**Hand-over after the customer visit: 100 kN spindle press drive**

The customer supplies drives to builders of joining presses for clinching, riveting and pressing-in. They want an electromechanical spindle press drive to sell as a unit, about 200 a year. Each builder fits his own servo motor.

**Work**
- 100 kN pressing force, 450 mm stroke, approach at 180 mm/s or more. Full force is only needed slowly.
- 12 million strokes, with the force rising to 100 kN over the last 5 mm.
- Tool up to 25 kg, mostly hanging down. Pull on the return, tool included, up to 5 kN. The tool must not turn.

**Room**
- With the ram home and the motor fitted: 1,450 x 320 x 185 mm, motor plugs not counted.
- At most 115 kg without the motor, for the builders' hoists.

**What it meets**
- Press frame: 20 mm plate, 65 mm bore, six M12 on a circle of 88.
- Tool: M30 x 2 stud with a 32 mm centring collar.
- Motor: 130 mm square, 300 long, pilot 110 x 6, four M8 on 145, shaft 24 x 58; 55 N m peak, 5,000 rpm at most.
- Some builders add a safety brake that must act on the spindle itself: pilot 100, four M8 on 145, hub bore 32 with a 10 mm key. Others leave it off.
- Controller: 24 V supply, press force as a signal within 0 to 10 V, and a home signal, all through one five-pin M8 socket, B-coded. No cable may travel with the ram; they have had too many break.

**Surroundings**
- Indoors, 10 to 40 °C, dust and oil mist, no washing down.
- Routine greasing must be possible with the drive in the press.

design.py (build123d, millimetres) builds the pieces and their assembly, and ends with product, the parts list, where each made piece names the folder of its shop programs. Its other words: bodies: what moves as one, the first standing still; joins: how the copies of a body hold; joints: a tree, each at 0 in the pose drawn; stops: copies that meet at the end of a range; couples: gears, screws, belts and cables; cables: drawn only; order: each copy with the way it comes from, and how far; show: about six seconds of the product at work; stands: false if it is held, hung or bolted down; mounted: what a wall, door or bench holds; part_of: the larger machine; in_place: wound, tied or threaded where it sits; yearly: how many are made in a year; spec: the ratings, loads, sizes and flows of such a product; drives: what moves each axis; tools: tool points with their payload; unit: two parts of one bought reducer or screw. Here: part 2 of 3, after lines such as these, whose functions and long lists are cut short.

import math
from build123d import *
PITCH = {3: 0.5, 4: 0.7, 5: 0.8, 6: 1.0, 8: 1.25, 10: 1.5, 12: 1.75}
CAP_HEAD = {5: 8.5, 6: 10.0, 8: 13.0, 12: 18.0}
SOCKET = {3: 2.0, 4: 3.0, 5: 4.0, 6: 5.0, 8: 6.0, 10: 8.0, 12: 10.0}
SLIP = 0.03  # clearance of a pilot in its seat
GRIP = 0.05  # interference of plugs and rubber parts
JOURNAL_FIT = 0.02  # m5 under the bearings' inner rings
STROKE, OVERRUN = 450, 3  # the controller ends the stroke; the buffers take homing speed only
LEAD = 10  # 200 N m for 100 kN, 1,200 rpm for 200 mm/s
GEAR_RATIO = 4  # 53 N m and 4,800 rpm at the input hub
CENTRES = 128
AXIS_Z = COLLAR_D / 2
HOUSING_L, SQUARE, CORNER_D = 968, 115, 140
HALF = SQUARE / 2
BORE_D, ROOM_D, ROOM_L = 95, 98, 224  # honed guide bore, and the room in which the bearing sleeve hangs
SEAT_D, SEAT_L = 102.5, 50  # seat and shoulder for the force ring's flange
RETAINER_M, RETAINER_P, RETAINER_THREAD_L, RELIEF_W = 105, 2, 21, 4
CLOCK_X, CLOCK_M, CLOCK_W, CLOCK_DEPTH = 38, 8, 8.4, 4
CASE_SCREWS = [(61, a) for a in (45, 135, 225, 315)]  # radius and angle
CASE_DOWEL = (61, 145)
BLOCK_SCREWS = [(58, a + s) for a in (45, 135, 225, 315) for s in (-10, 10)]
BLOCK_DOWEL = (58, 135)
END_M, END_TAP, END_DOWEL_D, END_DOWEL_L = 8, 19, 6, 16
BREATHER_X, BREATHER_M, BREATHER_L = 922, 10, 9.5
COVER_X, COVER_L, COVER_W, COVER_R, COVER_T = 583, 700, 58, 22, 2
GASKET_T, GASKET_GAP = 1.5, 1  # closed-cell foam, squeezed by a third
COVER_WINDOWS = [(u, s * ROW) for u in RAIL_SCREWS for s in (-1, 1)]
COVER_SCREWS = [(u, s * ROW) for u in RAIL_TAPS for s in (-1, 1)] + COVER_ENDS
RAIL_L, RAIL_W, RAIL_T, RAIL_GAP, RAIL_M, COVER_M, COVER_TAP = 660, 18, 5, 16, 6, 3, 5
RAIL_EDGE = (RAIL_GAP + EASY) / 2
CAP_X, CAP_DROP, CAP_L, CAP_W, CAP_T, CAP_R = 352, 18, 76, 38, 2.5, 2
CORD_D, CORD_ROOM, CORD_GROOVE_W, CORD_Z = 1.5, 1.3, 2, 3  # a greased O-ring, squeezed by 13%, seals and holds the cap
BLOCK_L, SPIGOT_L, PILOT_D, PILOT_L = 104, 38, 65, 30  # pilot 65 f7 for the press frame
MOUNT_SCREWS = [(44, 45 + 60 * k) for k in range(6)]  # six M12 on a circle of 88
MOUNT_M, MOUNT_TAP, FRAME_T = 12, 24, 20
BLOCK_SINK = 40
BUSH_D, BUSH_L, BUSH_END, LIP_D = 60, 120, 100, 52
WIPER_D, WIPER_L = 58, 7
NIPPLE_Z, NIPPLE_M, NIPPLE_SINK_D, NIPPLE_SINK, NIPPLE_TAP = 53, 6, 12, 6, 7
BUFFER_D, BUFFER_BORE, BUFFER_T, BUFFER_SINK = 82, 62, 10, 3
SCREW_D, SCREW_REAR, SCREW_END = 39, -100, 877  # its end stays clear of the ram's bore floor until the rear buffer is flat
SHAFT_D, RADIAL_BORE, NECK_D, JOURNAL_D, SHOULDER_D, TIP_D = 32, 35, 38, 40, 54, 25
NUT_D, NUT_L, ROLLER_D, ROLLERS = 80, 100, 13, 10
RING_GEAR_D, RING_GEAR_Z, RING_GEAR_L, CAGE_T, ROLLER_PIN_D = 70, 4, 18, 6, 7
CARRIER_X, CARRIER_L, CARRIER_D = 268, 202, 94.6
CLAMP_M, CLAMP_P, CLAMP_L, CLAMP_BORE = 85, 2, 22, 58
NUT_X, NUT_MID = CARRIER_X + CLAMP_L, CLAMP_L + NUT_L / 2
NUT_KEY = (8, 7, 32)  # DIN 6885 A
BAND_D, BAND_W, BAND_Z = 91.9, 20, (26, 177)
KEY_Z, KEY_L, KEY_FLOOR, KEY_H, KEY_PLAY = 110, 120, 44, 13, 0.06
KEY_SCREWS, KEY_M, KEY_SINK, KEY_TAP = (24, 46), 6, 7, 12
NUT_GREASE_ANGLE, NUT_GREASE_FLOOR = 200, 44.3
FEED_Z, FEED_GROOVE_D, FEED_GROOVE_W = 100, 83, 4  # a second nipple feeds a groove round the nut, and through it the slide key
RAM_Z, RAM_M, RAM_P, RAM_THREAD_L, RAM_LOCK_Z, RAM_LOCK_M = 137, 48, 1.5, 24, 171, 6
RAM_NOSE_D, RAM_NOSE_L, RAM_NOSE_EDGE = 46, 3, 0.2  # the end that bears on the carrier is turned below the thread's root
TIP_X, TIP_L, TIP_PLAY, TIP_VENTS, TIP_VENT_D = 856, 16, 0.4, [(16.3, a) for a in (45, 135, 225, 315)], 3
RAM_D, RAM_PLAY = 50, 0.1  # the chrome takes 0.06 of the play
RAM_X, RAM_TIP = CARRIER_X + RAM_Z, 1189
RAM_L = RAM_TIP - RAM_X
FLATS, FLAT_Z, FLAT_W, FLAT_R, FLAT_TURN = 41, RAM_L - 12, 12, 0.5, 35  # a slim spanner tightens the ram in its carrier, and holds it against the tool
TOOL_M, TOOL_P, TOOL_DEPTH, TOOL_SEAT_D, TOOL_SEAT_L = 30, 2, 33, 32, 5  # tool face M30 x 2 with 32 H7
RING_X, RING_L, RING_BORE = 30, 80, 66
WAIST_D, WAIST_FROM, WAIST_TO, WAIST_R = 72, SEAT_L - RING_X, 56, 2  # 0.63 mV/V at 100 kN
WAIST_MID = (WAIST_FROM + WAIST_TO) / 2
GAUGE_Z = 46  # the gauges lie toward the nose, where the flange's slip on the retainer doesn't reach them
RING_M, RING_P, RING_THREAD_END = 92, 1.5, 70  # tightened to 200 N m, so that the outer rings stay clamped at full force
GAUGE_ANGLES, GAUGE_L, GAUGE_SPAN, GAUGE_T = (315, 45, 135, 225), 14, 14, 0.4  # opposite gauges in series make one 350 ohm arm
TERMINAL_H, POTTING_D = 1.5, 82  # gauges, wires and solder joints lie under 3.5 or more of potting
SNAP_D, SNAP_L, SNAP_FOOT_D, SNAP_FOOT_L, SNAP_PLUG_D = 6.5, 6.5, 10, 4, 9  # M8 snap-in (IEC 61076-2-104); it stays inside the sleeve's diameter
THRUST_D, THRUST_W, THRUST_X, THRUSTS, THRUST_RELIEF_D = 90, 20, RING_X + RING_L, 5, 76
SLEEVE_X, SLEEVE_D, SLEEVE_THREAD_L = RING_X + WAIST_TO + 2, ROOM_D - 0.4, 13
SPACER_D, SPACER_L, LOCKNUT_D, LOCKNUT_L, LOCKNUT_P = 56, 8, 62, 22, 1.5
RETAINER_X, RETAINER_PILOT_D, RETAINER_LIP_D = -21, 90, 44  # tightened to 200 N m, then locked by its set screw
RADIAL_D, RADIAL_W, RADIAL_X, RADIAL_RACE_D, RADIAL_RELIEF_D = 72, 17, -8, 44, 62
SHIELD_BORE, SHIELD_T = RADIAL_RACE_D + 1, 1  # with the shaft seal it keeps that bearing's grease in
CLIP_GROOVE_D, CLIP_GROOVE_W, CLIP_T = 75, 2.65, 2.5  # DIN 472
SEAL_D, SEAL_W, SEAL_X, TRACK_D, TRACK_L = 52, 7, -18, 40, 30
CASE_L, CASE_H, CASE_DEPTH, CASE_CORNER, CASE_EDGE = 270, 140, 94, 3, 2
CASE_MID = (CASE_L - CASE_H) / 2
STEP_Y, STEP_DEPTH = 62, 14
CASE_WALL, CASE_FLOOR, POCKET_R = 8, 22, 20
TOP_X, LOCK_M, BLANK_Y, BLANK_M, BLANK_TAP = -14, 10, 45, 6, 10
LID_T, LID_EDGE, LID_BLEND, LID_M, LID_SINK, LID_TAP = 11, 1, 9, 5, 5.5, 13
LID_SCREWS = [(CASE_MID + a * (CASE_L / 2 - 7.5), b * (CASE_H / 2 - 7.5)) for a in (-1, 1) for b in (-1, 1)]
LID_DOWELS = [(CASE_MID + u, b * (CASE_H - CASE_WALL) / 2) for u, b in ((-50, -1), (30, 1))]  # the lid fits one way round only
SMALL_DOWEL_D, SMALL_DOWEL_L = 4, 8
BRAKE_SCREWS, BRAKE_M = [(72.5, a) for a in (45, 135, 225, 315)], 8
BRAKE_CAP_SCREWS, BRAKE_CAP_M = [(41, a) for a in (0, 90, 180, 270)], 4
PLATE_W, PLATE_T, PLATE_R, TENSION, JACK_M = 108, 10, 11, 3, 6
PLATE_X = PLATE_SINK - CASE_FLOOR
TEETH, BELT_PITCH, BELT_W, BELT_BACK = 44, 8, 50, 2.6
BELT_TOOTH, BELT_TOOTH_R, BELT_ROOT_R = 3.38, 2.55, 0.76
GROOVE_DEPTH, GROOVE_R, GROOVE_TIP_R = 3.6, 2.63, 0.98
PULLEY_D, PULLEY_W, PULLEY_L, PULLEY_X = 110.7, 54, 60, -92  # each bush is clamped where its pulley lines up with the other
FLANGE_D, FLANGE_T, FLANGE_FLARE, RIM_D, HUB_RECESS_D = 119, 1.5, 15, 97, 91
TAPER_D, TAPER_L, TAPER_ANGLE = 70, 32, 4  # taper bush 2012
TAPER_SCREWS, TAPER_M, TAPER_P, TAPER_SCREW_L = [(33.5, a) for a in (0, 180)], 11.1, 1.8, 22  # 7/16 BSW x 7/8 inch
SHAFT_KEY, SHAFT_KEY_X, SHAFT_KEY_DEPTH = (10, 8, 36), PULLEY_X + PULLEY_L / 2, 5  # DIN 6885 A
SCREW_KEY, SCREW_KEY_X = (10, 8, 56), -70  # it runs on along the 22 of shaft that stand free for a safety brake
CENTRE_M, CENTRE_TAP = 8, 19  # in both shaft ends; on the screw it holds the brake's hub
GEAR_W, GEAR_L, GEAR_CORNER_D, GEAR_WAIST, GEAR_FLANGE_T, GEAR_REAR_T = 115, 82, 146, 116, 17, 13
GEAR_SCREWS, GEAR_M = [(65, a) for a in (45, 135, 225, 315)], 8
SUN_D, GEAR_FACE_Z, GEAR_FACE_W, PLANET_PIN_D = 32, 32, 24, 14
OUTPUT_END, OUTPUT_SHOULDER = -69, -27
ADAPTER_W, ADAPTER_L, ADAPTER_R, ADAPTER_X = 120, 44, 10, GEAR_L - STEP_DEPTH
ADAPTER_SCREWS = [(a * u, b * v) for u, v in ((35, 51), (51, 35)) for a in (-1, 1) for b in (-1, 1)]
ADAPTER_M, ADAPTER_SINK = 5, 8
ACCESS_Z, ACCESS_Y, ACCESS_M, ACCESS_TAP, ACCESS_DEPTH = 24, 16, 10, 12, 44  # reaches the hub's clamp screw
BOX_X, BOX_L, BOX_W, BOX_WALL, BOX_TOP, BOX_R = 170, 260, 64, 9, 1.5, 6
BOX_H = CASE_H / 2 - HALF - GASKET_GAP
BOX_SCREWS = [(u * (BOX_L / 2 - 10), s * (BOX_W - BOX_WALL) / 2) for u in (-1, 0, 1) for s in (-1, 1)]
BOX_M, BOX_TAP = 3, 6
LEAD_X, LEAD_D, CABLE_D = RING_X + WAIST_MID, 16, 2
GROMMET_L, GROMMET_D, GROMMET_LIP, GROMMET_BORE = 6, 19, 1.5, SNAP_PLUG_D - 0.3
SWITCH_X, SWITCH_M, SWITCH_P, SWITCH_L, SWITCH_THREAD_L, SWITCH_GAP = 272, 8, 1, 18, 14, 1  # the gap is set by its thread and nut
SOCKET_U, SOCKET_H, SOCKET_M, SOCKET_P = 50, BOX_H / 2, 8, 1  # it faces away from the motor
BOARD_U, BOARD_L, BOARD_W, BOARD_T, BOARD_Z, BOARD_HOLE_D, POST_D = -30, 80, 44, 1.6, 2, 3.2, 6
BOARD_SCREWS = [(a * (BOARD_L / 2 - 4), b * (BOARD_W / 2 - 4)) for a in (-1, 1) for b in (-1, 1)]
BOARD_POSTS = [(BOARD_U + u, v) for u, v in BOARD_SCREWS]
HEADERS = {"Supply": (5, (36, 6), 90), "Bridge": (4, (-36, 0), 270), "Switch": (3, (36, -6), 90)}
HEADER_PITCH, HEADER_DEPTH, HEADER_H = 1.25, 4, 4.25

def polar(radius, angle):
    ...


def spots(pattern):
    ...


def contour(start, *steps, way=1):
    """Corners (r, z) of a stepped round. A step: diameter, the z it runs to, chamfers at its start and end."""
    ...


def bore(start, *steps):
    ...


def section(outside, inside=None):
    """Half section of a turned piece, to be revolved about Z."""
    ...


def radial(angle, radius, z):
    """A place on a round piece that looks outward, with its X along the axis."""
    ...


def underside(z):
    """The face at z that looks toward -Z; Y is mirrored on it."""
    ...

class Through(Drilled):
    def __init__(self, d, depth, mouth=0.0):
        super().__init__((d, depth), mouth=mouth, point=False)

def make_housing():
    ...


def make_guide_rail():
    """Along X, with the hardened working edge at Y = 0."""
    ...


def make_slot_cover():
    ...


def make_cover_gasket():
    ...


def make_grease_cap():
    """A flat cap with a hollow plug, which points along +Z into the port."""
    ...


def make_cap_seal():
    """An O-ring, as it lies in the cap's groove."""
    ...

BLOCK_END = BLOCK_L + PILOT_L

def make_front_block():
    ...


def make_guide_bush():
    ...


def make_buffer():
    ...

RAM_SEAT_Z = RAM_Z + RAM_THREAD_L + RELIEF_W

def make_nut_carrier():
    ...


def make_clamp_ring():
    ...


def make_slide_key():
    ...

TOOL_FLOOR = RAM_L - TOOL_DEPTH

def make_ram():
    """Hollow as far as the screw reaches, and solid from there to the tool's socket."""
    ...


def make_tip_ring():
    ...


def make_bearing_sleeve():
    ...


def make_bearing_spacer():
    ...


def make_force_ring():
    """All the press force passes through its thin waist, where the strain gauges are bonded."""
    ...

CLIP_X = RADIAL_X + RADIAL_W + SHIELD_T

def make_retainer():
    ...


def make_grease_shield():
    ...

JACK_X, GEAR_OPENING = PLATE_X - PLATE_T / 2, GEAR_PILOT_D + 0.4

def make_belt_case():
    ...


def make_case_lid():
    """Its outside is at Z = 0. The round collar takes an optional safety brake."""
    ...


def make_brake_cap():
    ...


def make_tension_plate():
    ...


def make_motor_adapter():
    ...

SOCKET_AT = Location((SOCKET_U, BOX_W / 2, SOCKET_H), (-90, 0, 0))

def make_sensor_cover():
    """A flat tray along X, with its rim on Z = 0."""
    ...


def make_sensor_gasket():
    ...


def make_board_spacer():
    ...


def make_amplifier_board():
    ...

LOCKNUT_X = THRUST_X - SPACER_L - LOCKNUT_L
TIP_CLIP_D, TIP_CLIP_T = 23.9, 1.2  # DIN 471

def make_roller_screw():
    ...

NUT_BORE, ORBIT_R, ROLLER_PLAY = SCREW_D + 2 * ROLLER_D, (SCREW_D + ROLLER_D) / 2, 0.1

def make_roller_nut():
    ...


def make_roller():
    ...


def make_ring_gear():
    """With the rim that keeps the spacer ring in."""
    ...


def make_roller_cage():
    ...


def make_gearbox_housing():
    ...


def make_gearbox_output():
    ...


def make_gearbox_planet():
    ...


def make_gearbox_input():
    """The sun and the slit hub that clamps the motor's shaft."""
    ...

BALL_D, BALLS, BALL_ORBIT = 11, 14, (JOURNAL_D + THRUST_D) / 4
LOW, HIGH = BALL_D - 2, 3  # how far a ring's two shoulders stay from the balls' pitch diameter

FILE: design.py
def make_thrust_inner_ring():
    """With its balls. The high shoulder, at +Z, takes a shaft that pushes toward -Z."""
    with BuildPart() as ring:
        revolve(section(contour(0, (2 * BALL_ORBIT - LOW, THRUST_W / 2), (2 * BALL_ORBIT - HIGH, THRUST_W)), bore(0, (JOURNAL_D, THRUST_W, 0.6, 0.6))), Axis.Z)
        with Locations((0, 0, THRUST_W / 2)):
            Torus(BALL_ORBIT, BALL_D / 2 - 0.2, mode=Mode.SUBTRACT)
            with PolarLocations(BALL_ORBIT, BALLS):
                Sphere(BALL_D / 2, rotation=(0, 90, 0))
    return ring.part


def make_thrust_outer_ring():
    """With a seal on each side."""
    with BuildPart() as ring:
        high, low = 2 * BALL_ORBIT + HIGH, 2 * BALL_ORBIT + LOW
        inside = bore(0, (high, 0.5), (2 * BALL_ORBIT - LOW + 0.2, 1.5), (high, THRUST_W / 2), (low, THRUST_W - 1.5), (2 * BALL_ORBIT - HIGH + 0.2, THRUST_W - 0.5), (low, THRUST_W))
        revolve(section(contour(0, (THRUST_D, THRUST_W, 0.6, 0.6)), inside), Axis.Z)
        with Locations((0, 0, THRUST_W / 2)):
            Torus(BALL_ORBIT, BALL_D / 2 + 0.1, mode=Mode.SUBTRACT)
    return ring.part


def make_inner_ring(outer, width):
    """A plain hardened ring for the screw's rear journal."""
    with BuildPart() as ring:
        revolve(section(contour(0, (outer, width, 0.6, 0.6)), bore(0, (RADIAL_BORE, width, 0.3, 0.3))), Axis.Z)
    return ring.part


def make_radial_outer_ring():
    """With the rollers between its two ribs."""
    roller, rib = 10, 3.5
    with BuildPart() as ring:
        race = RADIAL_RACE_D + 2 * roller - 0.4
        revolve(section(contour(0, (RADIAL_D, RADIAL_W, 1, 1)), bore(0, (race - 4, rib), (race, RADIAL_W - rib), (race - 4, RADIAL_W))), Axis.Z)
        with Locations((0, 0, RADIAL_W / 2)), PolarLocations((RADIAL_RACE_D + roller + SLIP) / 2, 14):
            Cylinder(roller / 2, RADIAL_W - 2 * rib)
    return ring.part


def make_locknut():
    with BuildPart() as nut:
        revolve(section(contour(0, (LOCKNUT_D, LOCKNUT_L - 2, 1, 1), (SPACER_D, LOCKNUT_L)), bore(0, (JOURNAL_D, LOCKNUT_L, 0.5, 0.5))), Axis.Z)
        with PolarLocations(LOCKNUT_D / 2, 4):
            Box(6, 7, 3 * LOCKNUT_L, mode=Mode.SUBTRACT)
    return nut.part


def make_lip_seal(shaft, outer, width):
    with BuildPart() as seal:
        r = shaft / 2
        lip = [(r + 1, 0), (r - 0.15, width - 2), (r + 0.8, width - 1), (r + 1.8, 2), (outer / 2 - 1.2, 2), (outer / 2 - 1.2, width)]
        revolve(section(contour(0, (outer, width, 0.6)), lip), Axis.Z)
    return seal.part


def make_split_ring(inner, outer, width, gap):
    """A circlip or a guide band, open on the side of +X."""
    with BuildPart() as ring:
        with BuildSketch():
            Circle(outer / 2)
            Circle(inner / 2, mode=Mode.SUBTRACT)
            Rectangle(outer, gap, align=(Align.MIN, Align.CENTER), mode=Mode.SUBTRACT)
        extrude(amount=width)
    return ring.part


def make_key(width, height, length):
    with BuildPart() as key:
        with BuildSketch():
            SlotOverall(length, width)
        extrude(amount=height)
    return key.part


RIM_L, TAPER_Z = (PULLEY_L - PULLEY_W) / 2, (PULLEY_L - TAPER_L) / 2
CONE = [(TAPER_D / 2, TAPER_Z), (TAPER_D / 2 - TAPER_L * math.tan(math.radians(TAPER_ANGLE)), TAPER_Z + TAPER_L)]


def round_tooth(depth, radius, blend):
    """A belt's tooth or a pulley's groove on +X: a round end, blended into the pulley's outside."""
    r = PULLEY_D / 2
    centre, reach = r - depth + radius, r - blend
    angle = math.degrees(math.acos((centre**2 + reach**2 - (radius + blend) ** 2) / (2 * centre * reach)))
    flank = Vector(centre, 0) + (Vector(polar(reach, angle)) - Vector(centre, 0)) * (radius / (radius + blend))
    with BuildSketch(mode=Mode.PRIVATE) as tooth:
        with BuildLine():
            ThreePointArc(flank, (r - depth, 0), (flank.X, -flank.Y))
            for s in (1, -1):
                RadiusArc((flank.X, s * flank.Y), polar(r, s * angle), -s * blend)
            Polyline(polar(r, angle), polar(r + 1, angle), polar(r + 1, -angle), polar(r, -angle))
        make_face()
    return tooth.sketch


def make_pulley():
    with BuildPart() as pulley:
        with BuildSketch(Plane.XY.offset(RIM_L)):
            Circle(PULLEY_D / 2)
            with PolarLocations(0, TEETH, start_angle=180 / TEETH):
                add(round_tooth(GROOVE_DEPTH, GROOVE_R, GROOVE_TIP_R), mode=Mode.SUBTRACT)
        extrude(amount=PULLEY_W)
        bend = PULLEY_D / 2 + 0.5
        flare = (FLANGE_D / 2 - bend) * math.tan(math.radians(FLANGE_FLARE))
        flange = [(RIM_D / 2, 0), (RIM_D / 2, RIM_L - FLANGE_T), (bend, RIM_L - FLANGE_T), (FLANGE_D / 2, RIM_L - FLANGE_T - flare), (FLANGE_D / 2, RIM_L - flare), (bend, RIM_L)]
        for side in (flange, [(r, PULLEY_L - z) for r, z in flange]):
            revolve(section(side), Axis.Z)
        revolve(section([*bore(0, (HUB_RECESS_D, TAPER_Z, 0.5)), *CONE, *bore(TAPER_Z + TAPER_L, (HUB_RECESS_D, PULLEY_L, 0, 0.5))]), Axis.Z, mode=Mode.SUBTRACT)
        with Locations(underside(TAPER_Z)), Locations(*spots(TAPER_SCREWS)):
            Through(TAPER_M, TAPER_L)
    return pulley.part


def make_taper_bush():
    """Slit opposite its keyway. Two screws, half in the pulley, draw it into the cone, which closes its bore on the shaft."""
    with BuildPart() as bush:
        revolve(section(CONE, bore(TAPER_Z, (SHAFT_D - JOURNAL_FIT, TAPER_Z + TAPER_L, 0.5, 0.5))), Axis.Z)
        with BuildSketch():
            Rectangle(SHAFT_KEY[0], SHAFT_D / 2 + 3.3, align=(Align.CENTER, Align.MIN))
            Rectangle(2, TAPER_D, align=(Align.CENTER, Align.MAX))
        extrude(amount=PULLEY_L, mode=Mode.SUBTRACT)
        with Locations(underside(TAPER_Z)), Locations(*spots(TAPER_SCREWS)):
            Through(TAPER_M, TAPER_SCREW_L + 1)
    return bush.part


def make_belt():
    with BuildPart() as belt:
        r, span = PULLEY_D / 2, CENTRES // BELT_PITCH
        runs = [Location((CENTRES * (s < 0) + s * k * BELT_PITCH, 0), s * 90) for s in (1, -1) for k in range(1, span)]
        wraps = [Location((CENTRES * (s < 0), 0), s * 90 + k * 360 / TEETH) for s in (1, -1) for k in range(TEETH // 2 + 1)]
        with BuildSketch():
            with Locations((CENTRES / 2, 0)):
                SlotCenterToCenter(CENTRES, 2 * (r + BELT_BACK))
                SlotCenterToCenter(CENTRES, 2 * r, mode=Mode.SUBTRACT)
            with Locations(*runs, *wraps):
                add(round_tooth(BELT_TOOTH, BELT_TOOTH_R, BELT_ROOT_R))
        extrude(amount=BELT_W)
    return belt.part


NIPPLE_L, NIPPLE_HEAD = 4, 2.5


def make_nipple():
    with BuildPart() as nipple:
        with BuildSketch():
            RegularPolygon(7 / 2, 6, major_radius=False)
        extrude(amount=NIPPLE_HEAD)
        Cylinder(NIPPLE_M / 2, NIPPLE_L, align=(Align.CENTER, Align.CENTER, Align.MAX))
        with Locations((0, 0, NIPPLE_HEAD)):
            Through(2, NIPPLE_HEAD + NIPPLE_L, 1)
    return nipple.part


def make_breather():
    with BuildPart() as breather:
        revolve(section(contour(-BREATHER_L, (BREATHER_M, 0, 0.6)), bore(-BREATHER_L, (4.5, 0))), Axis.Z)
        with BuildSketch():
            RegularPolygon(5 / 2, 6, major_radius=False)
        extrude(amount=-4, mode=Mode.SUBTRACT)
    return breather.part


def make_screw(kind, size, length):
    """ISO 4762 cap, ISO 7380 button, ISO 10642 countersunk or ISO 4026 set screw."""
    r, end = size / 2, min(0.12 * size, 0.6)
    shank = [(0, -length), (r - end, -length), (r, end - length)]
    with BuildPart() as screw:
        with BuildSketch(Plane.XZ):
            with BuildLine():
                if kind == "ISO4762":
                    top, rim, key = size, CAP_HEAD[size] / 2, SOCKET[size]
                    Polyline(*shank, (r, 0), (rim, 0), (rim, 0.9 * top), (rim - 0.1 * top, top), (0, top), close=True)
                elif kind == "ISO7380":
                    top, rim, key = 0.55 * size, {3: 2.85, 6: 5.25}[size], 2 * size / 3
                    Polyline((0.45 * size, top), (0, top), *shank, (r, 0), (rim, 0), (rim, 0.15 * top))
                    RadiusArc((rim, 0.15 * top), (0.45 * size, top), -size)
                elif kind == "ISO10642":
                    top, key = 0, 0.62 * size
                    Polyline(*shank, (r, -0.62 * size), (1.12 * size, 0), (0, 0), close=True)
                else:
                    top, key = 0, r
                    Polyline(*shank, (r, 0), (0, 0), close=True)
            make_face()
        revolve(axis=Axis.Z)
        with BuildSketch(Plane.XY.offset(top)):
            RegularPolygon(key / 2, 6, major_radius=False)
        extrude(amount=-(0.55 if kind == "ISO4762" else 0.4) * size, mode=Mode.SUBTRACT)
    return screw.part


def make_dowel(d, length):
    with BuildPart() as dowel:
        revolve(section(contour(0, (d, length, d / 10, d / 10))), Axis.Z)
    return dowel.part


# ================================================================ bought: sensors and plugs
def make_strain_gauge():
    with BuildPart() as gauge:
        revolve(Rot(0, 0, -GAUGE_SPAN / 2) * section(contour(-GAUGE_L / 2, (WAIST_D + 2 * GAUGE_T, GAUGE_L / 2)), bore(-GAUGE_L / 2, (WAIST_D, GAUGE_L / 2))), Axis.Z, GAUGE_SPAN)
    return gauge.part


SNAP_R = WAIST_D / 2 + TERMINAL_H
SNAP_END, LEAD_R = SNAP_R + SNAP_FOOT_L + SNAP_L, HALF + BOARD_Z + BOARD_T + HEADER_H / 2
TAIL_L = 13


def make_bridge_terminal():
    with BuildPart() as terminal:
        Box(SNAP_R, SNAP_FOOT_D + 2, GAUGE_L, align=(Align.MIN, Align.CENTER, Align.CENTER))
        Cylinder(WAIST_D / 2, GAUGE_L, mode=Mode.SUBTRACT)
    return terminal.part


def make_bridge_socket():
    """Z is the distance from the screw's axis."""
    with BuildPart() as socket:
        revolve(section(contour(SNAP_R, (SNAP_FOOT_D, SNAP_R + SNAP_FOOT_L), (SNAP_D, SNAP_END, 0, 0.4))), Axis.Z)
        with BuildSketch(Plane.XY.offset(SNAP_END)):
            Circle(2.5)
            with Locations(*[polar(1.7, a) for a in (15, 165, 230, 310)]):
                Circle(0.5, mode=Mode.SUBTRACT)
        extrude(amount=-5, mode=Mode.SUBTRACT)
    return socket.part


def make_sensor_plug():
    """Angled: its lead leaves along +X, level with the board's header."""
    with BuildPart() as plug:
        mouth = SNAP_END - SNAP_L + 0.5
        revolve(section(contour(mouth, (SNAP_PLUG_D, LEAD_R + 4, 0.5, 0.5)), [*bore(mouth, (SNAP_D - GRIP, SNAP_END, 0.4)), (0, SNAP_END), (0, LEAD_R + 4)]), Axis.Z)
        with BuildSketch(Plane.YZ), Locations((0, LEAD_R)):
            Circle(3)
        extrude(amount=TAIL_L)
    return plug.part


def make_gauge_potting():
    """Fills the foot of the force ring's groove, round the gauges, the terminal and the socket's foot."""
    with BuildPart() as potting:
        revolve(section(contour(WAIST_FROM - WAIST_MID, (POTTING_D, WAIST_TO - WAIST_MID)), bore(WAIST_FROM - WAIST_MID, (WAIST_D, WAIST_TO - WAIST_MID))), Axis.Z)
        fillet(potting.edges().filter_by(GeomType.CIRCLE).filter_by(lambda e: abs(e.radius - WAIST_D / 2) < 0.01), WAIST_R)
        with Locations(*[Location((0, 0, GAUGE_Z - WAIST_MID), (0, 0, a)) for a in GAUGE_ANGLES]):
            add(make_strain_gauge(), mode=Mode.SUBTRACT)
        with Locations(Rot(0, 0, 270)):
            add(make_bridge_terminal(), mode=Mode.SUBTRACT)
        with Locations(radial(270, POTTING_D / 2, 0)):
            Through(SNAP_FOOT_D, POTTING_D / 2 - SNAP_R)
    return potting.part


def make_grommet():
    """Closes the hole round the sensor's plug."""
    with BuildPart() as grommet:
        revolve(section(contour(-GROMMET_L, (LEAD_D + 4 * GRIP, 0, 1), (GROMMET_D, GROMMET_LIP, 0, 0.5)), bore(-GROMMET_L, (GROMMET_BORE, GROMMET_LIP, 0.5, 0.5))), Axis.Z)
    return grommet.part


def make_home_switch():
    with BuildPart() as switch:
        revolve(section(contour(0, (SWITCH_M, SWITCH_THREAD_L, 0.5), (SWITCH_M - 1.2, SWITCH_L, 0, 0.5))), Axis.Z)
    return switch.part


def make_thin_nut():
    with BuildPart() as nut:
        with BuildSketch():
            RegularPolygon(13 / 2, 6, major_radius=False)
            Circle(SWITCH_M / 2, mode=Mode.SUBTRACT)
        extrude(amount=4)
    return nut.part


def make_signal_socket():
    """M8, B-coded, five pins (IEC 61076-2-104)."""
    with BuildPart() as socket:
        revolve(section(contour(-BOX_WALL, (SOCKET_M, 10, 0.5, 0.5))), Axis.Z)
        with BuildSketch():
            RegularPolygon(10 / 2, 6, major_radius=False)
        extrude(amount=3)
        with BuildSketch(Plane.XY.offset(10)):
            Circle(2.8)
            with Locations(*[polar(1.75, a) for a in (30, 90, 150, 230, 310)]):
                Circle(0.5, mode=Mode.SUBTRACT)
        extrude(amount=-6.5, mode=Mode.SUBTRACT)
    return socket.part


def plug_width(pins):
    return (pins + 1) * HEADER_PITCH


def make_header(pins):
    """A side-entry socket on Z = 0 that opens toward -Y."""
    with BuildPart() as header:
        Box(plug_width(pins) + 2, HEADER_DEPTH, HEADER_H, align=(Align.CENTER, Align.CENTER, Align.MIN))
        with Locations((0, -1, HEADER_H / 2)):
            Box(plug_width(pins), HEADER_DEPTH, HEADER_H - 1.2, mode=Mode.SUBTRACT)
    return header.part


def make_plug(pins):
    with BuildPart() as plug:
        with Locations((0, -2, HEADER_H / 2)):
            Box(plug_width(pins) + GRIP, HEADER_DEPTH + 2, HEADER_H - 1.2 + GRIP)
    return plug.part


# ================================================================ places
def along(x, y=0.0, turn=0.0):
    """On the screw's line, or with y on the gearbox's."""
    return Location(Plane((x, y, AXIS_Z), x_dir=(0, 1, 0), z_dir=(1, 0, 0))) * Rot(0, 0, turn)


def facing_back(x, points, y=0.0, turn=0.0):
    return [along(x, y, turn) * Location((*p, 0), (180, 0, 0)) for p in points]


def facing_front(x, points, y=0.0, turn=0.0):
    return [along(x, y, turn) * Pos(*p) for p in points]


TOP = Pos(COVER_X, 0, AXIS_Z + HALF)
PORT = Location((CAP_X, -HALF, AXIS_Z - CAP_DROP), (-90, 0, 0))
BOX = Location((BOX_X, 0, AXIS_Z - HALF), (180, 0, 0))
BOARD = BOX * Pos(BOARD_U, 0, BOARD_Z)
HEADER_AT = {name: BOARD * Location((*at, BOARD_T), (0, 0, turn)) for name, (pins, at, turn) in HEADERS.items()}
SHAFTS, HALF_TOOTH = (0, CENTRES), 180 / TEETH
FACE_X, LID_X, GEAR_X = HOUSING_L + BLOCK_L, -CASE_DEPTH - LID_T, -STEP_DEPTH
SWITCH_R = CARRIER_D / 2 + SWITCH_GAP
SCREWS = {  # piece: standard, thread, length
    "Mounting screw": ("ISO4762", MOUNT_M, 40), "Block screw": ("ISO4762", END_M, 80), "Case screw": ("ISO4762", END_M, 35),
    "Gearbox screw": ("ISO4762", GEAR_M, 35), "Key screw": ("ISO4762", KEY_M, 16),
    "Jack screw": ("ISO10642", JACK_M, 25), "Lid screw": ("ISO4762", LID_M, 16), "Adapter screw": ("ISO4762", ADAPTER_M, 45),
    "Sensor screw": ("ISO10642", BOX_M, 16), "Rail screw": ("ISO7380", RAIL_M, 12), "Blanking screw": ("ISO7380", BLANK_M, 8),
    "Cover screw": ("ISO7380", COVER_M, 6),
    "Board screw": ("ISO7380", BOX_M, 8), "Cap screw": ("ISO10642", BRAKE_CAP_M, 10), "Clocking screw": ("ISO4026", CLOCK_M, 10),
    "Ram lock screw": ("ISO4026", RAM_LOCK_M, 20), "Retainer lock screw": ("ISO4026", LOCK_M, 16), "Brake plug": ("ISO4026", BRAKE_M, 10),
    "Access plug": ("ISO4026", ACCESS_M, 10),
}

if __name__ == "__main__":
    screw = {name: make_screw(*size) for name, size in SCREWS.items()}
    thrust_inner, thrust_outer, bush_screw = make_thrust_inner_ring(), make_thrust_outer_ring(), make_screw("ISO4026", TAPER_M, TAPER_SCREW_L)
    rail, buffer, pulley, taper_bush = make_guide_rail(), make_buffer(), make_pulley(), make_taper_bush()
    roller, ring_gear, cage, planet, gauge = make_roller(), make_ring_gear(), make_roller_cage(), make_gearbox_planet(), make_strain_gauge()
    band, nipple, spacer = make_split_ring(BAND_D, BORE_D - 0.06, BAND_W - 0.2, 2), make_nipple(), make_board_spacer()
    end_dowel, small_dowel = make_dowel(END_DOWEL_D, END_DOWEL_L), make_dowel(SMALL_DOWEL_D, SMALL_DOWEL_L)
    carrier, block = along(CARRIER_X), along(HOUSING_L)
    thrusts = [along(THRUST_X + THRUST_W) * Rot(180, 0, 0), *[along(THRUST_X + k * THRUST_W) for k in range(1, THRUSTS)]]
    assembly = Compound(children=[
        along(0) * make_housing(),  # Housing-1
        *[TOP * Rot(0, 0, a) * Pos(0, RAIL_EDGE, 0) * rail for a in (0, 180)],  # Guide rail
        *[TOP * Pos(*p) * screw["Rail screw"] for p in COVER_WINDOWS],  # Rail screw
        TOP * Pos(0, 0, (GASKET_GAP - GASKET_T) / 2) * make_cover_gasket(),  # Cover gasket-1
        TOP * Pos(0, 0, GASKET_GAP) * make_slot_cover(),  # Slot cover-1
        *[TOP * Pos(*p, GASKET_GAP + COVER_T) * screw["Cover screw"] for p in COVER_SCREWS],  # Cover screw
        PORT * make_grease_cap(),  # Grease cap-1
        PORT * Pos(0, 0, CORD_Z) * make_cap_seal(),  # Cap seal-1
        along(0) * radial(270, HALF, BREATHER_X) * make_breather(),  # Breather-1
        block * make_front_block(),  # Front block-1
        along(HOUSING_L + BUSH_END - BUSH_L) * make_guide_bush(),  # Guide bush-1
        along(HOUSING_L + BLOCK_END - WIPER_L) * make_lip_seal(RAM_D - RAM_PLAY, WIPER_D, WIPER_L),  # Wiper-1
        block * radial(180, HALF - NIPPLE_SINK, NIPPLE_Z) * nipple,  # Grease nipple-1
        carrier * radial(NUT_GREASE_ANGLE, NUT_GREASE_FLOOR, NUT_MID) * nipple,  # Grease nipple-2
        carrier * radial(NUT_GREASE_ANGLE, NUT_GREASE_FLOOR, FEED_Z) * nipple,  # Grease nipple-3
        *[along(x) * buffer for x in (CARRIER_X - OVERRUN - BUFFER_T, CARRIER_X + CARRIER_L + STROKE + OVERRUN)],  # Buffer
        *[at * screw["Block screw"] for at in facing_front(FACE_X - BLOCK_SINK, spots(BLOCK_SCREWS))],  # Block screw
        *[at * screw["Mounting screw"] for at in facing_front(FACE_X + FRAME_T, spots(MOUNT_SCREWS))],  # Mounting screw
        *[along(x - END_DOWEL_L / 2) * Pos(*polar(*p)) * end_dowel for x, p in ((0, CASE_DOWEL), (HOUSING_L, BLOCK_DOWEL))],  # End dowel
        along(0, 0, HALF_TOOTH) * make_roller_screw(),  # Roller screw-1
        along(NUT_X) * make_roller_nut(),  # Roller nut-1
        *[along(NUT_X) * Pos(*polar(ORBIT_R, 360 * k / ROLLERS)) * roller for k in range(ROLLERS)],  # Roller
        *[at * ring_gear for at in (along(NUT_X), along(NUT_X + NUT_L) * Rot(180, 0, 0))],  # Ring gear
        *[along(NUT_X + z) * cage for z in (RING_GEAR_Z + 1, NUT_L - RING_GEAR_Z - 1 - CAGE_T)],  # Roller cage
        carrier * make_nut_carrier(),  # Nut carrier-1
        carrier * make_clamp_ring(),  # Clamp ring-1
        carrier * radial(90, NUT_D / 2 - 4, NUT_MID) * make_key(*NUT_KEY),  # Nut key-1
        carrier * radial(90, KEY_FLOOR, KEY_Z) * make_slide_key(),  # Slide key-1
        *[carrier * radial(90, KEY_FLOOR + KEY_H - KEY_SINK, KEY_Z + u) * screw["Key screw"] for u in KEY_SCREWS],  # Key screw
        *[along(CARRIER_X + z + 0.1) * band for z in BAND_Z],  # Guide band
        along(RAM_X, 0, FLAT_TURN) * make_ram(),  # Ram-1
        carrier * radial(270, (RAM_D - RAM_PLAY) / 2 + SCREWS["Ram lock screw"][2], RAM_LOCK_Z) * screw["Ram lock screw"],  # Ram lock screw-1
        along(TIP_X) * make_tip_ring(),  # Tip ring-1
        along(TIP_X + TIP_L) * make_split_ring(TIP_CLIP_D, 29, TIP_CLIP_T, 3),  # Tip circlip-1
        along(SLEEVE_X) * make_bearing_sleeve(),  # Bearing sleeve-1
        *[at * thrust_inner for at in thrusts],  # Thrust bearing inner ring
        *[at * thrust_outer for at in thrusts],  # Thrust bearing outer ring
        along(THRUST_X - SPACER_L) * make_bearing_spacer(),  # Bearing spacer-1
        along(LOCKNUT_X) * make_locknut(),  # Locknut-1
        along(RING_X) * make_force_ring(),  # Force ring-1
        *[along(RING_X + GAUGE_Z, 0, a) * gauge for a in GAUGE_ANGLES],  # Strain gauge
        along(LEAD_X, 0, 270) * make_bridge_terminal(),  # Bridge terminal-1
        along(0) * radial(270, 0, LEAD_X) * make_bridge_socket(),  # Bridge socket-1
        along(LEAD_X) * make_gauge_potting(),  # Gauge potting-1
        along(0) * radial(180, SEAT_D / 2 - CLOCK_DEPTH + SCREWS["Clocking screw"][2], CLOCK_X) * screw["Clocking screw"],  # Clocking screw-1
        along(0) * make_retainer(),  # Retainer-1
        along(RADIAL_X) * make_inner_ring(RADIAL_RACE_D, RADIAL_W),  # Pulley bearing inner ring-1
        along(RADIAL_X) * make_radial_outer_ring(),  # Pulley bearing outer ring-1
        along(CLIP_X - SHIELD_T) * make_grease_shield(),  # Grease shield-1
        along(CLIP_X) * make_split_ring(65, CLIP_GROOVE_D, CLIP_T, 8),  # Bearing circlip-1
        along(RADIAL_X - TRACK_L) * make_inner_ring(TRACK_D, TRACK_L),  # Seal track-1
        along(SEAL_X) * make_lip_seal(TRACK_D, SEAL_D, SEAL_W),  # Shaft seal-1
        along(0) * make_belt_case(),  # Belt case-1
        *[at * screw["Case screw"] for at in facing_back(-CASE_FLOOR, spots(CASE_SCREWS))],  # Case screw
        along(0) * radial(90, (RETAINER_PILOT_D - SLIP) / 2 + SCREWS["Retainer lock screw"][2], TOP_X) * screw["Retainer lock screw"],  # Retainer lock screw-1
        *[Pos(TOP_X, s * BLANK_Y, AXIS_Z + CASE_H / 2) * screw["Blanking screw"] for s in (-1, 1)],  # Blanking screw
        along(PLATE_X, CENTRES) * make_tension_plate(),  # Tension plate-1
        along(0) * radial(0, CASE_MID + CASE_L / 2 - 0.1, JACK_X) * screw["Jack screw"],  # Jack screw-1
        along(GEAR_X, CENTRES) * make_gearbox_housing(),  # Gearbox housing-1
        along(GEAR_X, CENTRES, HALF_TOOTH) * make_gearbox_output(),  # Gearbox output-1
        *[along(GEAR_X + GEAR_FACE_Z, CENTRES, HALF_TOOTH) * Pos(*polar(SUN_D, a)) * planet for a in (0, 120, 240)],  # Gearbox planet
        along(GEAR_X, CENTRES) * make_gearbox_input(),  # Gearbox input-1
        *[at * screw["Gearbox screw"] for at in facing_front(GEAR_X + GEAR_FLANGE_T, spots(GEAR_SCREWS), CENTRES)],  # Gearbox screw
        along(ADAPTER_X, CENTRES) * make_motor_adapter(),  # Motor adapter-1
        *[at * screw["Adapter screw"] for at in facing_front(ADAPTER_X + ADAPTER_L - ADAPTER_SINK, ADAPTER_SCREWS, CENTRES)],  # Adapter screw
        along(ADAPTER_X, CENTRES) * radial(0, ADAPTER_W / 2, ACCESS_Z) * Pos(0, -ACCESS_Y) * screw["Access plug"],  # Access plug-1
        *[along(PULLEY_X, y, HALF_TOOTH) * pulley for y in SHAFTS],  # Pulley
        *[along(PULLEY_X, y, HALF_TOOTH) * taper_bush for y in SHAFTS],  # Taper bush
        *[at * bush_screw for y in SHAFTS for at in facing_back(PULLEY_X + TAPER_Z + 1, spots(TAPER_SCREWS), y, HALF_TOOTH)],  # Bush screw
        along(0, 0, HALF_TOOTH) * radial(90, SHAFT_D / 2 - SHAFT_KEY_DEPTH, SCREW_KEY_X) * make_key(*SCREW_KEY),  # Screw key-1
        along(0, CENTRES, HALF_TOOTH) * radial(90, SHAFT_D / 2 - SHAFT_KEY_DEPTH, SHAFT_KEY_X) * make_key(*SHAFT_KEY),  # Shaft key-1
        along(PULLEY_X + (PULLEY_L - BELT_W) / 2) * make_belt(),  # Belt-1
        along(LID_X) * make_case_lid(),  # Case lid-1
        *[at * small_dowel for at in facing_front(-CASE_DEPTH - SMALL_DOWEL_L / 2, LID_DOWELS)],  # Lid dowel
        *[at * screw["Lid screw"] for at in facing_back(LID_X + LID_SINK, LID_SCREWS)],  # Lid screw
        along(LID_X) * make_brake_cap(),  # Brake cap-1
        *[at * screw["Cap screw"] for at in facing_back(LID_X + 0.1, spots(BRAKE_CAP_SCREWS))],  # Cap screw
        *[at * screw["Brake plug"] for at in facing_back(LID_X, spots(BRAKE_SCREWS))],  # Brake plug
        along(0) * radial(270, HALF, LEAD_X) * make_grommet(),  # Grommet-1
        along(0) * radial(270, 0, LEAD_X) * make_sensor_plug(),  # Sensor plug-1
        along(0) * radial(270, SWITCH_R, SWITCH_X) * make_home_switch(),  # Home switch-1
        along(0) * radial(270, HALF, SWITCH_X) * make_thin_nut(),  # Switch nut-1
        *[BOX * Pos(*p) * spacer for p in BOARD_POSTS],  # Board spacer
        BOARD * make_amplifier_board(),  # Amplifier board-1
        *[BOARD * Pos(*p, BOARD_T) * screw["Board screw"] for p in BOARD_SCREWS],  # Board screw
        HEADER_AT["Supply"] * make_header(HEADERS["Supply"][0]),  # Supply header-1
        HEADER_AT["Bridge"] * make_header(HEADERS["Bridge"][0]),  # Bridge header-1
        HEADER_AT["Switch"] * make_header(HEADERS["Switch"][0]),  # Switch header-1
        HEADER_AT["Supply"] * make_plug(HEADERS["Supply"][0]),  # Supply plug-1

        HEADER_AT["Bridge"] * make_plug(HEADERS["Bridge"][0]),  # Bridge plug-1
        HEADER_AT["Switch"] * make_plug(HEADERS["Switch"][0]),  # Switch plug-1
        BOX * Pos(0, 0, (GASKET_GAP - GASKET_T) / 2) * make_sensor_gasket(),  # Sensor gasket-1
        BOX * Pos(0, 0, GASKET_GAP) * make_sensor_cover(),  # Sensor cover-1
        BOX * Pos(0, 0, GASKET_GAP) * SOCKET_AT * make_signal_socket(),  # Signal socket-1
        *[BOX * Pos(*p, GASKET_GAP + BOX_H - 0.1) * screw["Sensor screw"] for p in BOX_SCREWS],  # Sensor screw
    ])


# ================================================================ the product
FORWARD, BACK, UP, DOWN, NEAR, FAR = [1, 0, 0], [-1, 0, 0], [0, 0, 1], [0, 0, -1], [0, -1, 0], [0, 1, 0]
TURQUOISE, BLACK = "#2fc4c0 paint", "#26282d paint"
SCREW_SET = "planetary roller screw 39 x 10, five starts, C 150 kN, C0 280 kN, ends machined"
GEARBOX = "planetary gearbox, frame 115, 4:1, 260 N m, hub 24"
THRUST_BEARING = "sealed angular contact thrust ball bearing 40 x 90 x 20, 60 degrees, greased for life, of a matched set 4 + 1, Ca 59 kN, C0a 121 kN"
PULLEY_UNIT = "stock timing pulley 44-8M-50, steel, flanged, with taper bush 2012, bore 32, and its two screws"


def copies(piece, last, first=1):
    return [f"{piece}-{k}" for k in range(first, last + 1)]


def made(folder, material, finish, **more):
    return {"folder": folder, "material": material, "finish": finish, **more}


def bought(name, finish, grams, **more):
    return {"bought": name, "finish": finish, "grams": grams, **more}


def thread(male, d, pitch, start, end, at=(0, 0)):
    return {"male": male, "d": d, "pitch": pitch, "from": [*at, start], "to": [*at, end]}


def put(names, way, travel):
    return {"put": [names] if isinstance(names, str) else names, "from": way, "travel": travel}


def in_box(u, v, h):
    return [BOX_X + u, -v, AXIS_Z - HALF - h]


def lead_end(name):
    """Where a lead leaves its plug."""
    return list((HEADER_AT[name] * Pos(0, -HEADER_DEPTH - 1, HEADER_H / 2)).position)


def bridge_wire(start, end, x):
    """A wire along the force ring's waist from one angle to another."""
    angles = [start + (end - start) * k / 3 for k in range(4)]
    points = [(polar(WAIST_D / 2 + GAUGE_T + 0.3, a), polar(1, a + 90)) for a in angles]
    return {"d": 0.6, "finish": "red plastic", "through": [["frame", [x, p[0], AXIS_Z + p[1]], [0, *t]] for p, t in points]}


ROLLER_SET = ["Roller screw-1", "Roller nut-1", *copies("Roller", ROLLERS), *copies("Ring gear", 2), *copies("Roller cage", 2)]
GEAR_UNIT = ["Gearbox housing-1", "Gearbox output-1", "Gearbox input-1", *copies("Gearbox planet", 3)]
PULLEYS = [[f"Pulley-{k}", f"Taper bush-{k}", *copies("Bush screw", 2 * k, 2 * k - 1)] for k in (1, 2)]
BRIDGE_STOPS = (270, 315, 405, 495, 585, 630)

product = {
    "name": "Electromechanical spindle press drive, 100 kN, 450 mm stroke",
    "yearly": 200,
    "pieces": {
        "Housing": made("housing", "steel C45", TURQUOISE, threads=[thread(False, RETAINER_M, RETAINER_P, 0, RETAINER_THREAD_L)]),
        "Guide rail": made("guide_rail", "alloy steel 42CrMo4", "steel"),
        "Slot cover": made("slot_cover", "steel DC01", TURQUOISE),
        "Cover gasket": made("cover_gasket", "foam", "black rubber"),
        "Grease cap": made("grease_cap", "acetal (POM)", "#c0392b plastic"),
        "Front block": made("front_block", "alloy steel 42CrMo4", "nickel"),
        "Guide bush": made("guide_bush", "phosphor bronze", "bronze"),
        "Buffer": made("buffer", "rubber NBR", "black rubber"),
        "Nut carrier": made("nut_carrier", "alloy steel 42CrMo4", "blackened steel",
                            threads=[thread(False, CLAMP_M, CLAMP_P, 0, CLAMP_L - RELIEF_W), thread(False, RAM_M, RAM_P, RAM_Z + RELIEF_W, RAM_SEAT_Z - 1)]),
        "Clamp ring": made("clamp_ring", "alloy steel 42CrMo4", "blackened steel", threads=[thread(True, CLAMP_M, CLAMP_P, 0, CLAMP_L - RELIEF_W - 1)]),
        "Slide key": made("slide_key", "phosphor bronze", "bronze"),
        "Ram": made("ram", "alloy steel 42CrMo4", "chrome",
                    threads=[thread(True, RAM_M, RAM_P, RAM_NOSE_L, RAM_THREAD_L), thread(False, TOOL_M, TOOL_P, TOOL_FLOOR + RELIEF_W, RAM_L - TOOL_SEAT_L)]),
        "Tip ring": made("tip_ring", "acetal (POM)", "white plastic"),
        "Bearing sleeve": made("bearing_sleeve", "steel C45", "steel", threads=[thread(False, RING_M, RING_P, 0, SLEEVE_THREAD_L)]),
        "Bearing spacer": made("bearing_spacer", "steel C45", "steel"),
        "Force ring": made("force_ring", "alloy steel 42CrMo4", "steel", threads=[thread(True, RING_M, RING_P, WAIST_TO, RING_THREAD_END)]),
        "Retainer": made("retainer", "alloy steel 42CrMo4", "blackened steel", threads=[thread(True, RETAINER_M, RETAINER_P, 1, RETAINER_THREAD_L - 2)]),
        "Grease shield": made("grease_shield", "steel DC01", "steel"),
        "Belt case": made("belt_case", "aluminium 6061-T6", BLACK),
        "Case lid": made("case_lid", "aluminium 6061-T6", BLACK),
        "Brake cap": made("brake_cap", "aluminium 6061-T6", BLACK),
        "Tension plate": made("tension_plate", "steel C45", "blackened steel"),
        "Motor adapter": made("motor_adapter", "aluminium 6061-T6", "aluminium"),
        "Sensor cover": made("sensor_cover", "aluminium 6061-T6", BLACK),
        "Sensor gasket": made("sensor_gasket", "foam", "black rubber"),
        "Amplifier board": made("amplifier_board", "FR4", "green plastic"),
        "Roller screw": bought(SCREW_SET, "steel", 9000, threads=[thread(True, JOURNAL_D, LOCKNUT_P, LOCKNUT_X - 4, THRUST_X - 2),
                                                                    thread(False, CENTRE_M, PITCH[CENTRE_M], SCREW_REAR, SCREW_REAR + CENTRE_TAP)]),
        "Roller nut": bought(SCREW_SET, "steel", 1150),
        "Roller": bought(SCREW_SET, "steel", 80),
        "Ring gear": bought(SCREW_SET, "steel", 130),
        "Roller cage": bought(SCREW_SET, "steel", 65),
        "Gearbox housing": bought(GEARBOX, "#454b57 paint", 4600, threads=[thread(False, ADAPTER_M, PITCH[ADAPTER_M], GEAR_L, GEAR_L - GEAR_REAR_T + 1, p) for p in ADAPTER_SCREWS]),
        "Gearbox output": bought(GEARBOX, "steel", 1700, threads=[thread(False, CENTRE_M, PITCH[CENTRE_M], OUTPUT_END, OUTPUT_END + CENTRE_TAP)]),
        "Gearbox planet": bought(GEARBOX, "steel", 120),
        "Gearbox input": bought(GEARBOX, "steel", 570),
        "Thrust bearing inner ring": bought(THRUST_BEARING, "steel", 290),
        "Thrust bearing outer ring": bought(THRUST_BEARING, "steel", 330),
        "Pulley bearing inner ring": bought("separable inner ring L207 of a cylindrical roller bearing NU207, 35 x 44 x 17", "steel", 75),
        "Pulley bearing outer ring": bought("cylindrical roller bearing RNU207 (NU207 less its inner ring), 44 x 72 x 17, C 56 kN, packed with grease", "steel", 225),
        "Seal track": bought("hardened inner ring IR 35 x 40 x 30, plunge-ground", "steel", 68),
        "Locknut": bought("precision locknut M40 x 1.5, self-locking", "blackened steel", 250, threads=[thread(False, JOURNAL_D, LOCKNUT_P, 0, LOCKNUT_L)]),
        "Pulley": bought(PULLEY_UNIT, "blackened steel", 1830, threads=[thread(False, TAPER_M, TAPER_P, TAPER_Z, TAPER_Z + TAPER_L, p) for p in spots(TAPER_SCREWS)]),
        "Taper bush": bought(PULLEY_UNIT, "blackened steel", 660),
        "Bush screw": bought(PULLEY_UNIT, "blackened steel", 14, threads=[thread(True, TAPER_M, TAPER_P, 0, -TAPER_SCREW_L)]),
        "Belt": bought("toothed belt 608-8M-50, profile H8M, carbon cord", "black rubber", 170, material="rubber"),
        "Screw key": bought("parallel key DIN 6885 A 10 x 8 x 56", "steel", 34),
        "Shaft key": bought("parallel key DIN 6885 A 10 x 8 x 36", "steel", 21),
        "Nut key": bought("parallel key DIN 6885 A 8 x 7 x 32", "steel", 13),
        "Guide band": bought("piston guide band 20 x 1.55 for a bore of 95, bronze-filled PTFE", "#7a5a3a plastic", 28, material="PTFE", flexible=True),
        "Wiper": bought("steel-cased rod wiper 50 x 58 x 7", "black rubber", 8, material="rubber NBR"),
        "Shaft seal": bought("radial shaft seal DIN 3760 A 40 x 52 x 7", "black rubber", 12, material="rubber NBR"),
        "Tip circlip": bought("retaining clip DIN 471 25 x 1.2", "blackened steel", 2, material="spring steel", flexible=True),
        "Bearing circlip": bought("retaining clip DIN 472 72 x 2.5", "blackened steel", 18, material="spring steel", flexible=True),
        "Grease nipple": bought("flush grease nipple DIN 3405 M6", "zinc steel", 2, threads=[thread(True, NIPPLE_M, PITCH[NIPPLE_M], 0, -NIPPLE_L)]),
        "Breather": bought("flush sintered breather plug M10", "brass", 4, threads=[thread(True, BREATHER_M, PITCH[BREATHER_M], 0, -BREATHER_L)]),
        "Strain gauge": bought("strain gauge T rosette, 2 x 175 ohm", "#c8862b plastic", 0.1),
        "Bridge terminal": bought("bondable solder terminal, four pads", "#c8862b plastic", 0.5),
        "Bridge socket": bought("solder-in connector M8 snap-in, four pins, sealed", "nickel", 2),
        "Sensor plug": bought("angled cable plug M8 snap-in, four pins, IP65", "black plastic", 3),
        "Gauge potting": bought("soft two-part polyurethane potting compound", "black rubber", 45),
        "Home switch": bought("inductive proximity switch M8 x 1, flush, range 2, PNP, 24 V 10 mA, side lead", "steel", 8, threads=[thread(True, SWITCH_M, SWITCH_P, 0, SWITCH_THREAD_L)]),
        "Grommet": bought("grommet for a hole of 16 and a cable of 9", "black rubber", 2, material="rubber NBR"),
        "Cap seal": bought("O-ring 43 x 1.5", "black rubber", 0.3, material="rubber NBR"),
        "Board spacer": bought("spacer 6 x 3.2 x 2", "brass", 0.3),
        "Switch nut": {"bought": f"ISO4035 M{SWITCH_M}x{SWITCH_P}"},
        "Signal socket": bought("panel connector M8, B-coded, five pins, 30 V 3 A, sealed", "nickel", 6, threads=[thread(True, SOCKET_M, SOCKET_P, 0, -BOX_WALL)]),
        **{f"{name} header": bought(f"JST GH header, {pins} pins", "white plastic", 0.3) for name, (pins, at, turn) in HEADERS.items()},
        **{f"{name} plug": bought(f"JST GH plug, {pins} pins", "white plastic", 0.2) for name, (pins, at, turn) in HEADERS.items()},
        "End dowel": {"bought": f"ISO2338 {END_DOWEL_D}x{END_DOWEL_L}"},
        "Lid dowel": {"bought": f"ISO2338 {SMALL_DOWEL_D}x{SMALL_DOWEL_L}"},
        **{name: {"bought": f"{kind} M{size}x{length}", "finish": "zinc steel" if kind == "ISO7380" else "blackened steel"} for name, (kind, size, length) in SCREWS.items()},
    },
    "bodies": {
        "frame": ["Housing-1"],
        "ram": [*ROLLER_SET[1:], "Nut carrier-1", "Clamp ring-1", "Nut key-1", "Slide key-1", *copies("Key screw", 2), *copies("Guide band", 2),
                "Ram-1", "Ram lock screw-1", *copies("Grease nipple", 3, 2)],
        "screw": ["Roller screw-1", "Tip ring-1", "Tip circlip-1", *copies("Thrust bearing inner ring", THRUSTS), "Bearing spacer-1", "Locknut-1",
                  "Pulley bearing inner ring-1", "Seal track-1", "Screw key-1", *PULLEYS[0]],
        "output": ["Gearbox output-1", *copies("Gearbox planet", 3), "Shaft key-1", *PULLEYS[1]],
        "input": ["Gearbox input-1"],
    },
    # Cap screws are of grade 12.9. Clamp ring, ram, force ring, breather and every screw except the six for the frame are set with
    # medium thread locker, which also seals the holes that go through; it is not listed as a join
    "joins": [
        ["Guide bush-1", "Front block-1", "press"], ["Wiper-1", "Front block-1", "press"], ["Grommet-1", "Housing-1", "press"], ["Grommet-1", "Sensor plug-1", "press"],
        ["Cap seal-1", "Grease cap-1", "press"], ["Cap seal-1", "Housing-1", "press"],
        ["Buffer-1", "Bearing sleeve-1", "glue"], ["Buffer-2", "Front block-1", "glue"],
        ["Shaft seal-1", "Retainer-1", "press"], ["Pulley bearing inner ring-1", "Roller screw-1", "press"], ["Seal track-1", "Roller screw-1", "press"],
        # drawn into its cone, a taper bush is pressed against both pulley and shaft
        *[[f"Taper bush-{k}", other, "press"] for k, shaft in ((1, "Roller screw-1"), (2, "Gearbox output-1")) for other in (f"Pulley-{k}", shaft)],
        *[[ring, "Roller screw-1", "press"] for ring in copies("Thrust bearing inner ring", THRUSTS)],
        *[[dowel, "Housing-1", "press"] for dowel in copies("End dowel", 2)],
        *[[dowel, "Belt case-1", "press"] for dowel in copies("Lid dowel", 2)],
        *[[part, "Force ring-1", "glue"] for part in copies("Strain gauge", 4) + ["Bridge terminal-1", "Gauge potting-1"]],
        ["Bridge socket-1", "Bridge terminal-1", "solder"],
        *[[f"{name} header-1", "Amplifier board-1", "solder"] for name in HEADERS],
        *[[f"{name} plug-1", f"{name} header-1", "press"] for name in HEADERS], ["Sensor plug-1", "Bridge socket-1", "press"],  # these plugs latch
    ],
    "joints": [
        {"name": "ram", "type": "slide", "on": "frame", "moves": "ram", "at": [FACE_X, 0, AXIS_Z], "axis": FORWARD, "range": [-OVERRUN, STROKE + OVERRUN]},
        {"name": "screw", "type": "hinge", "on": "frame", "moves": "screw", "at": [THRUST_X, 0, AXIS_Z], "axis": BACK},
        {"name": "output", "type": "hinge", "on": "frame", "moves": "output", "at": [GEAR_X, CENTRES, AXIS_Z], "axis": BACK},
        {"name": "input", "type": "hinge", "on": "frame", "moves": "input", "at": [ADAPTER_X, CENTRES, AXIS_Z], "axis": BACK},
    ],
    "stops": [{"joint": "ram", "at": -OVERRUN, "between": ["Clamp ring-1", "Buffer-1"]},
              {"joint": "ram", "at": STROKE + OVERRUN, "between": ["Nut carrier-1", "Buffer-2"]}],
    "couples": [
        {"follows": "screw", "drive": "ram", "ratio": 360 / LEAD, "between": ["Roller screw-1", "Roller-1"], "unit": True},
        {"follows": "output", "drive": "screw", "between": ["Pulley-2", "Pulley-1"], "belt": "Belt-1"},
        {"follows": "input", "drive": "output", "ratio": GEAR_RATIO, "between": ["Gearbox input-1", "Gearbox planet-1"], "unit": True},
    ],
    "drives": [],
    "tools": [{"on": "Ram-1", "at": [RAM_TIP, 0, AXIS_Z], "payload_kg": 25}],
    # Supply: 24 V, 80 mA, from the press controller's cabinet, on pins 1 (+) and 3 (0 V) of the M8 socket; supply lead to J1.
    # 5 V, 15 mA, from the board's regulator, for the 350 ohm bridge; bridge lead (supply and signal pairs) from the sensor plug to J2.
    # Force: 1 V at no load and 9 V at 100 kN on pin 2, against pin 5. The board's trimmer balances the bridge once, at calibration,
    # and then stays shut in under the sealed cover; the controller keeps the span, and tares the rest (the tool's weight too)
    # within the spare volt at each end.
    # Home switch: 24 V, 10 mA; switch lead to J3, and its output on pin 4.
    # The servo motor, its resolver and brake, their cables and the stop circuit are not part of the drive as it is sold here.
    "cables": [
        # loose enough to lift the cover and unplug it; its spare length isn't drawn
        {"d": 2.5, "finish": "grey plastic", "through": [["frame", in_box(SOCKET_U, BOX_W / 2 - BOX_WALL, GASKET_GAP + SOCKET_H), FAR],
                                                         ["frame", in_box(SOCKET_U - 15, 6, 6), BACK], ["frame", lead_end("Supply"), BACK]]},
        {"d": 2.5, "finish": "black plastic", "through": [["frame", [LEAD_X + TAIL_L, 0, AXIS_Z - LEAD_R], FORWARD], ["frame", lead_end("Bridge"), FORWARD]]},
        {"d": CABLE_D, "finish": "black plastic", "through": [["frame", [SWITCH_X - SWITCH_M / 2 + 0.6, 0, AXIS_Z - SWITCH_R - SWITCH_L + 2], BACK],
                                                              ["frame", in_box(SOCKET_U, -6, 6), BACK], ["frame", lead_end("Switch"), BACK]]},
        # the bridge's wires from gauge to gauge, drawn as two runs
        *[bridge_wire(a + 5, b - 5, RING_X + (WAIST_MID + GAUGE_Z) / 2 + u) for a, b in zip(BRIDGE_STOPS, BRIDGE_STOPS[1:]) for u in (-2, 2)],
    ],
    "order": [
        {"group": "sleeve", "steps": [{"put": ["Bearing sleeve-1"]}, put("Buffer-1", FORWARD, 20)]},
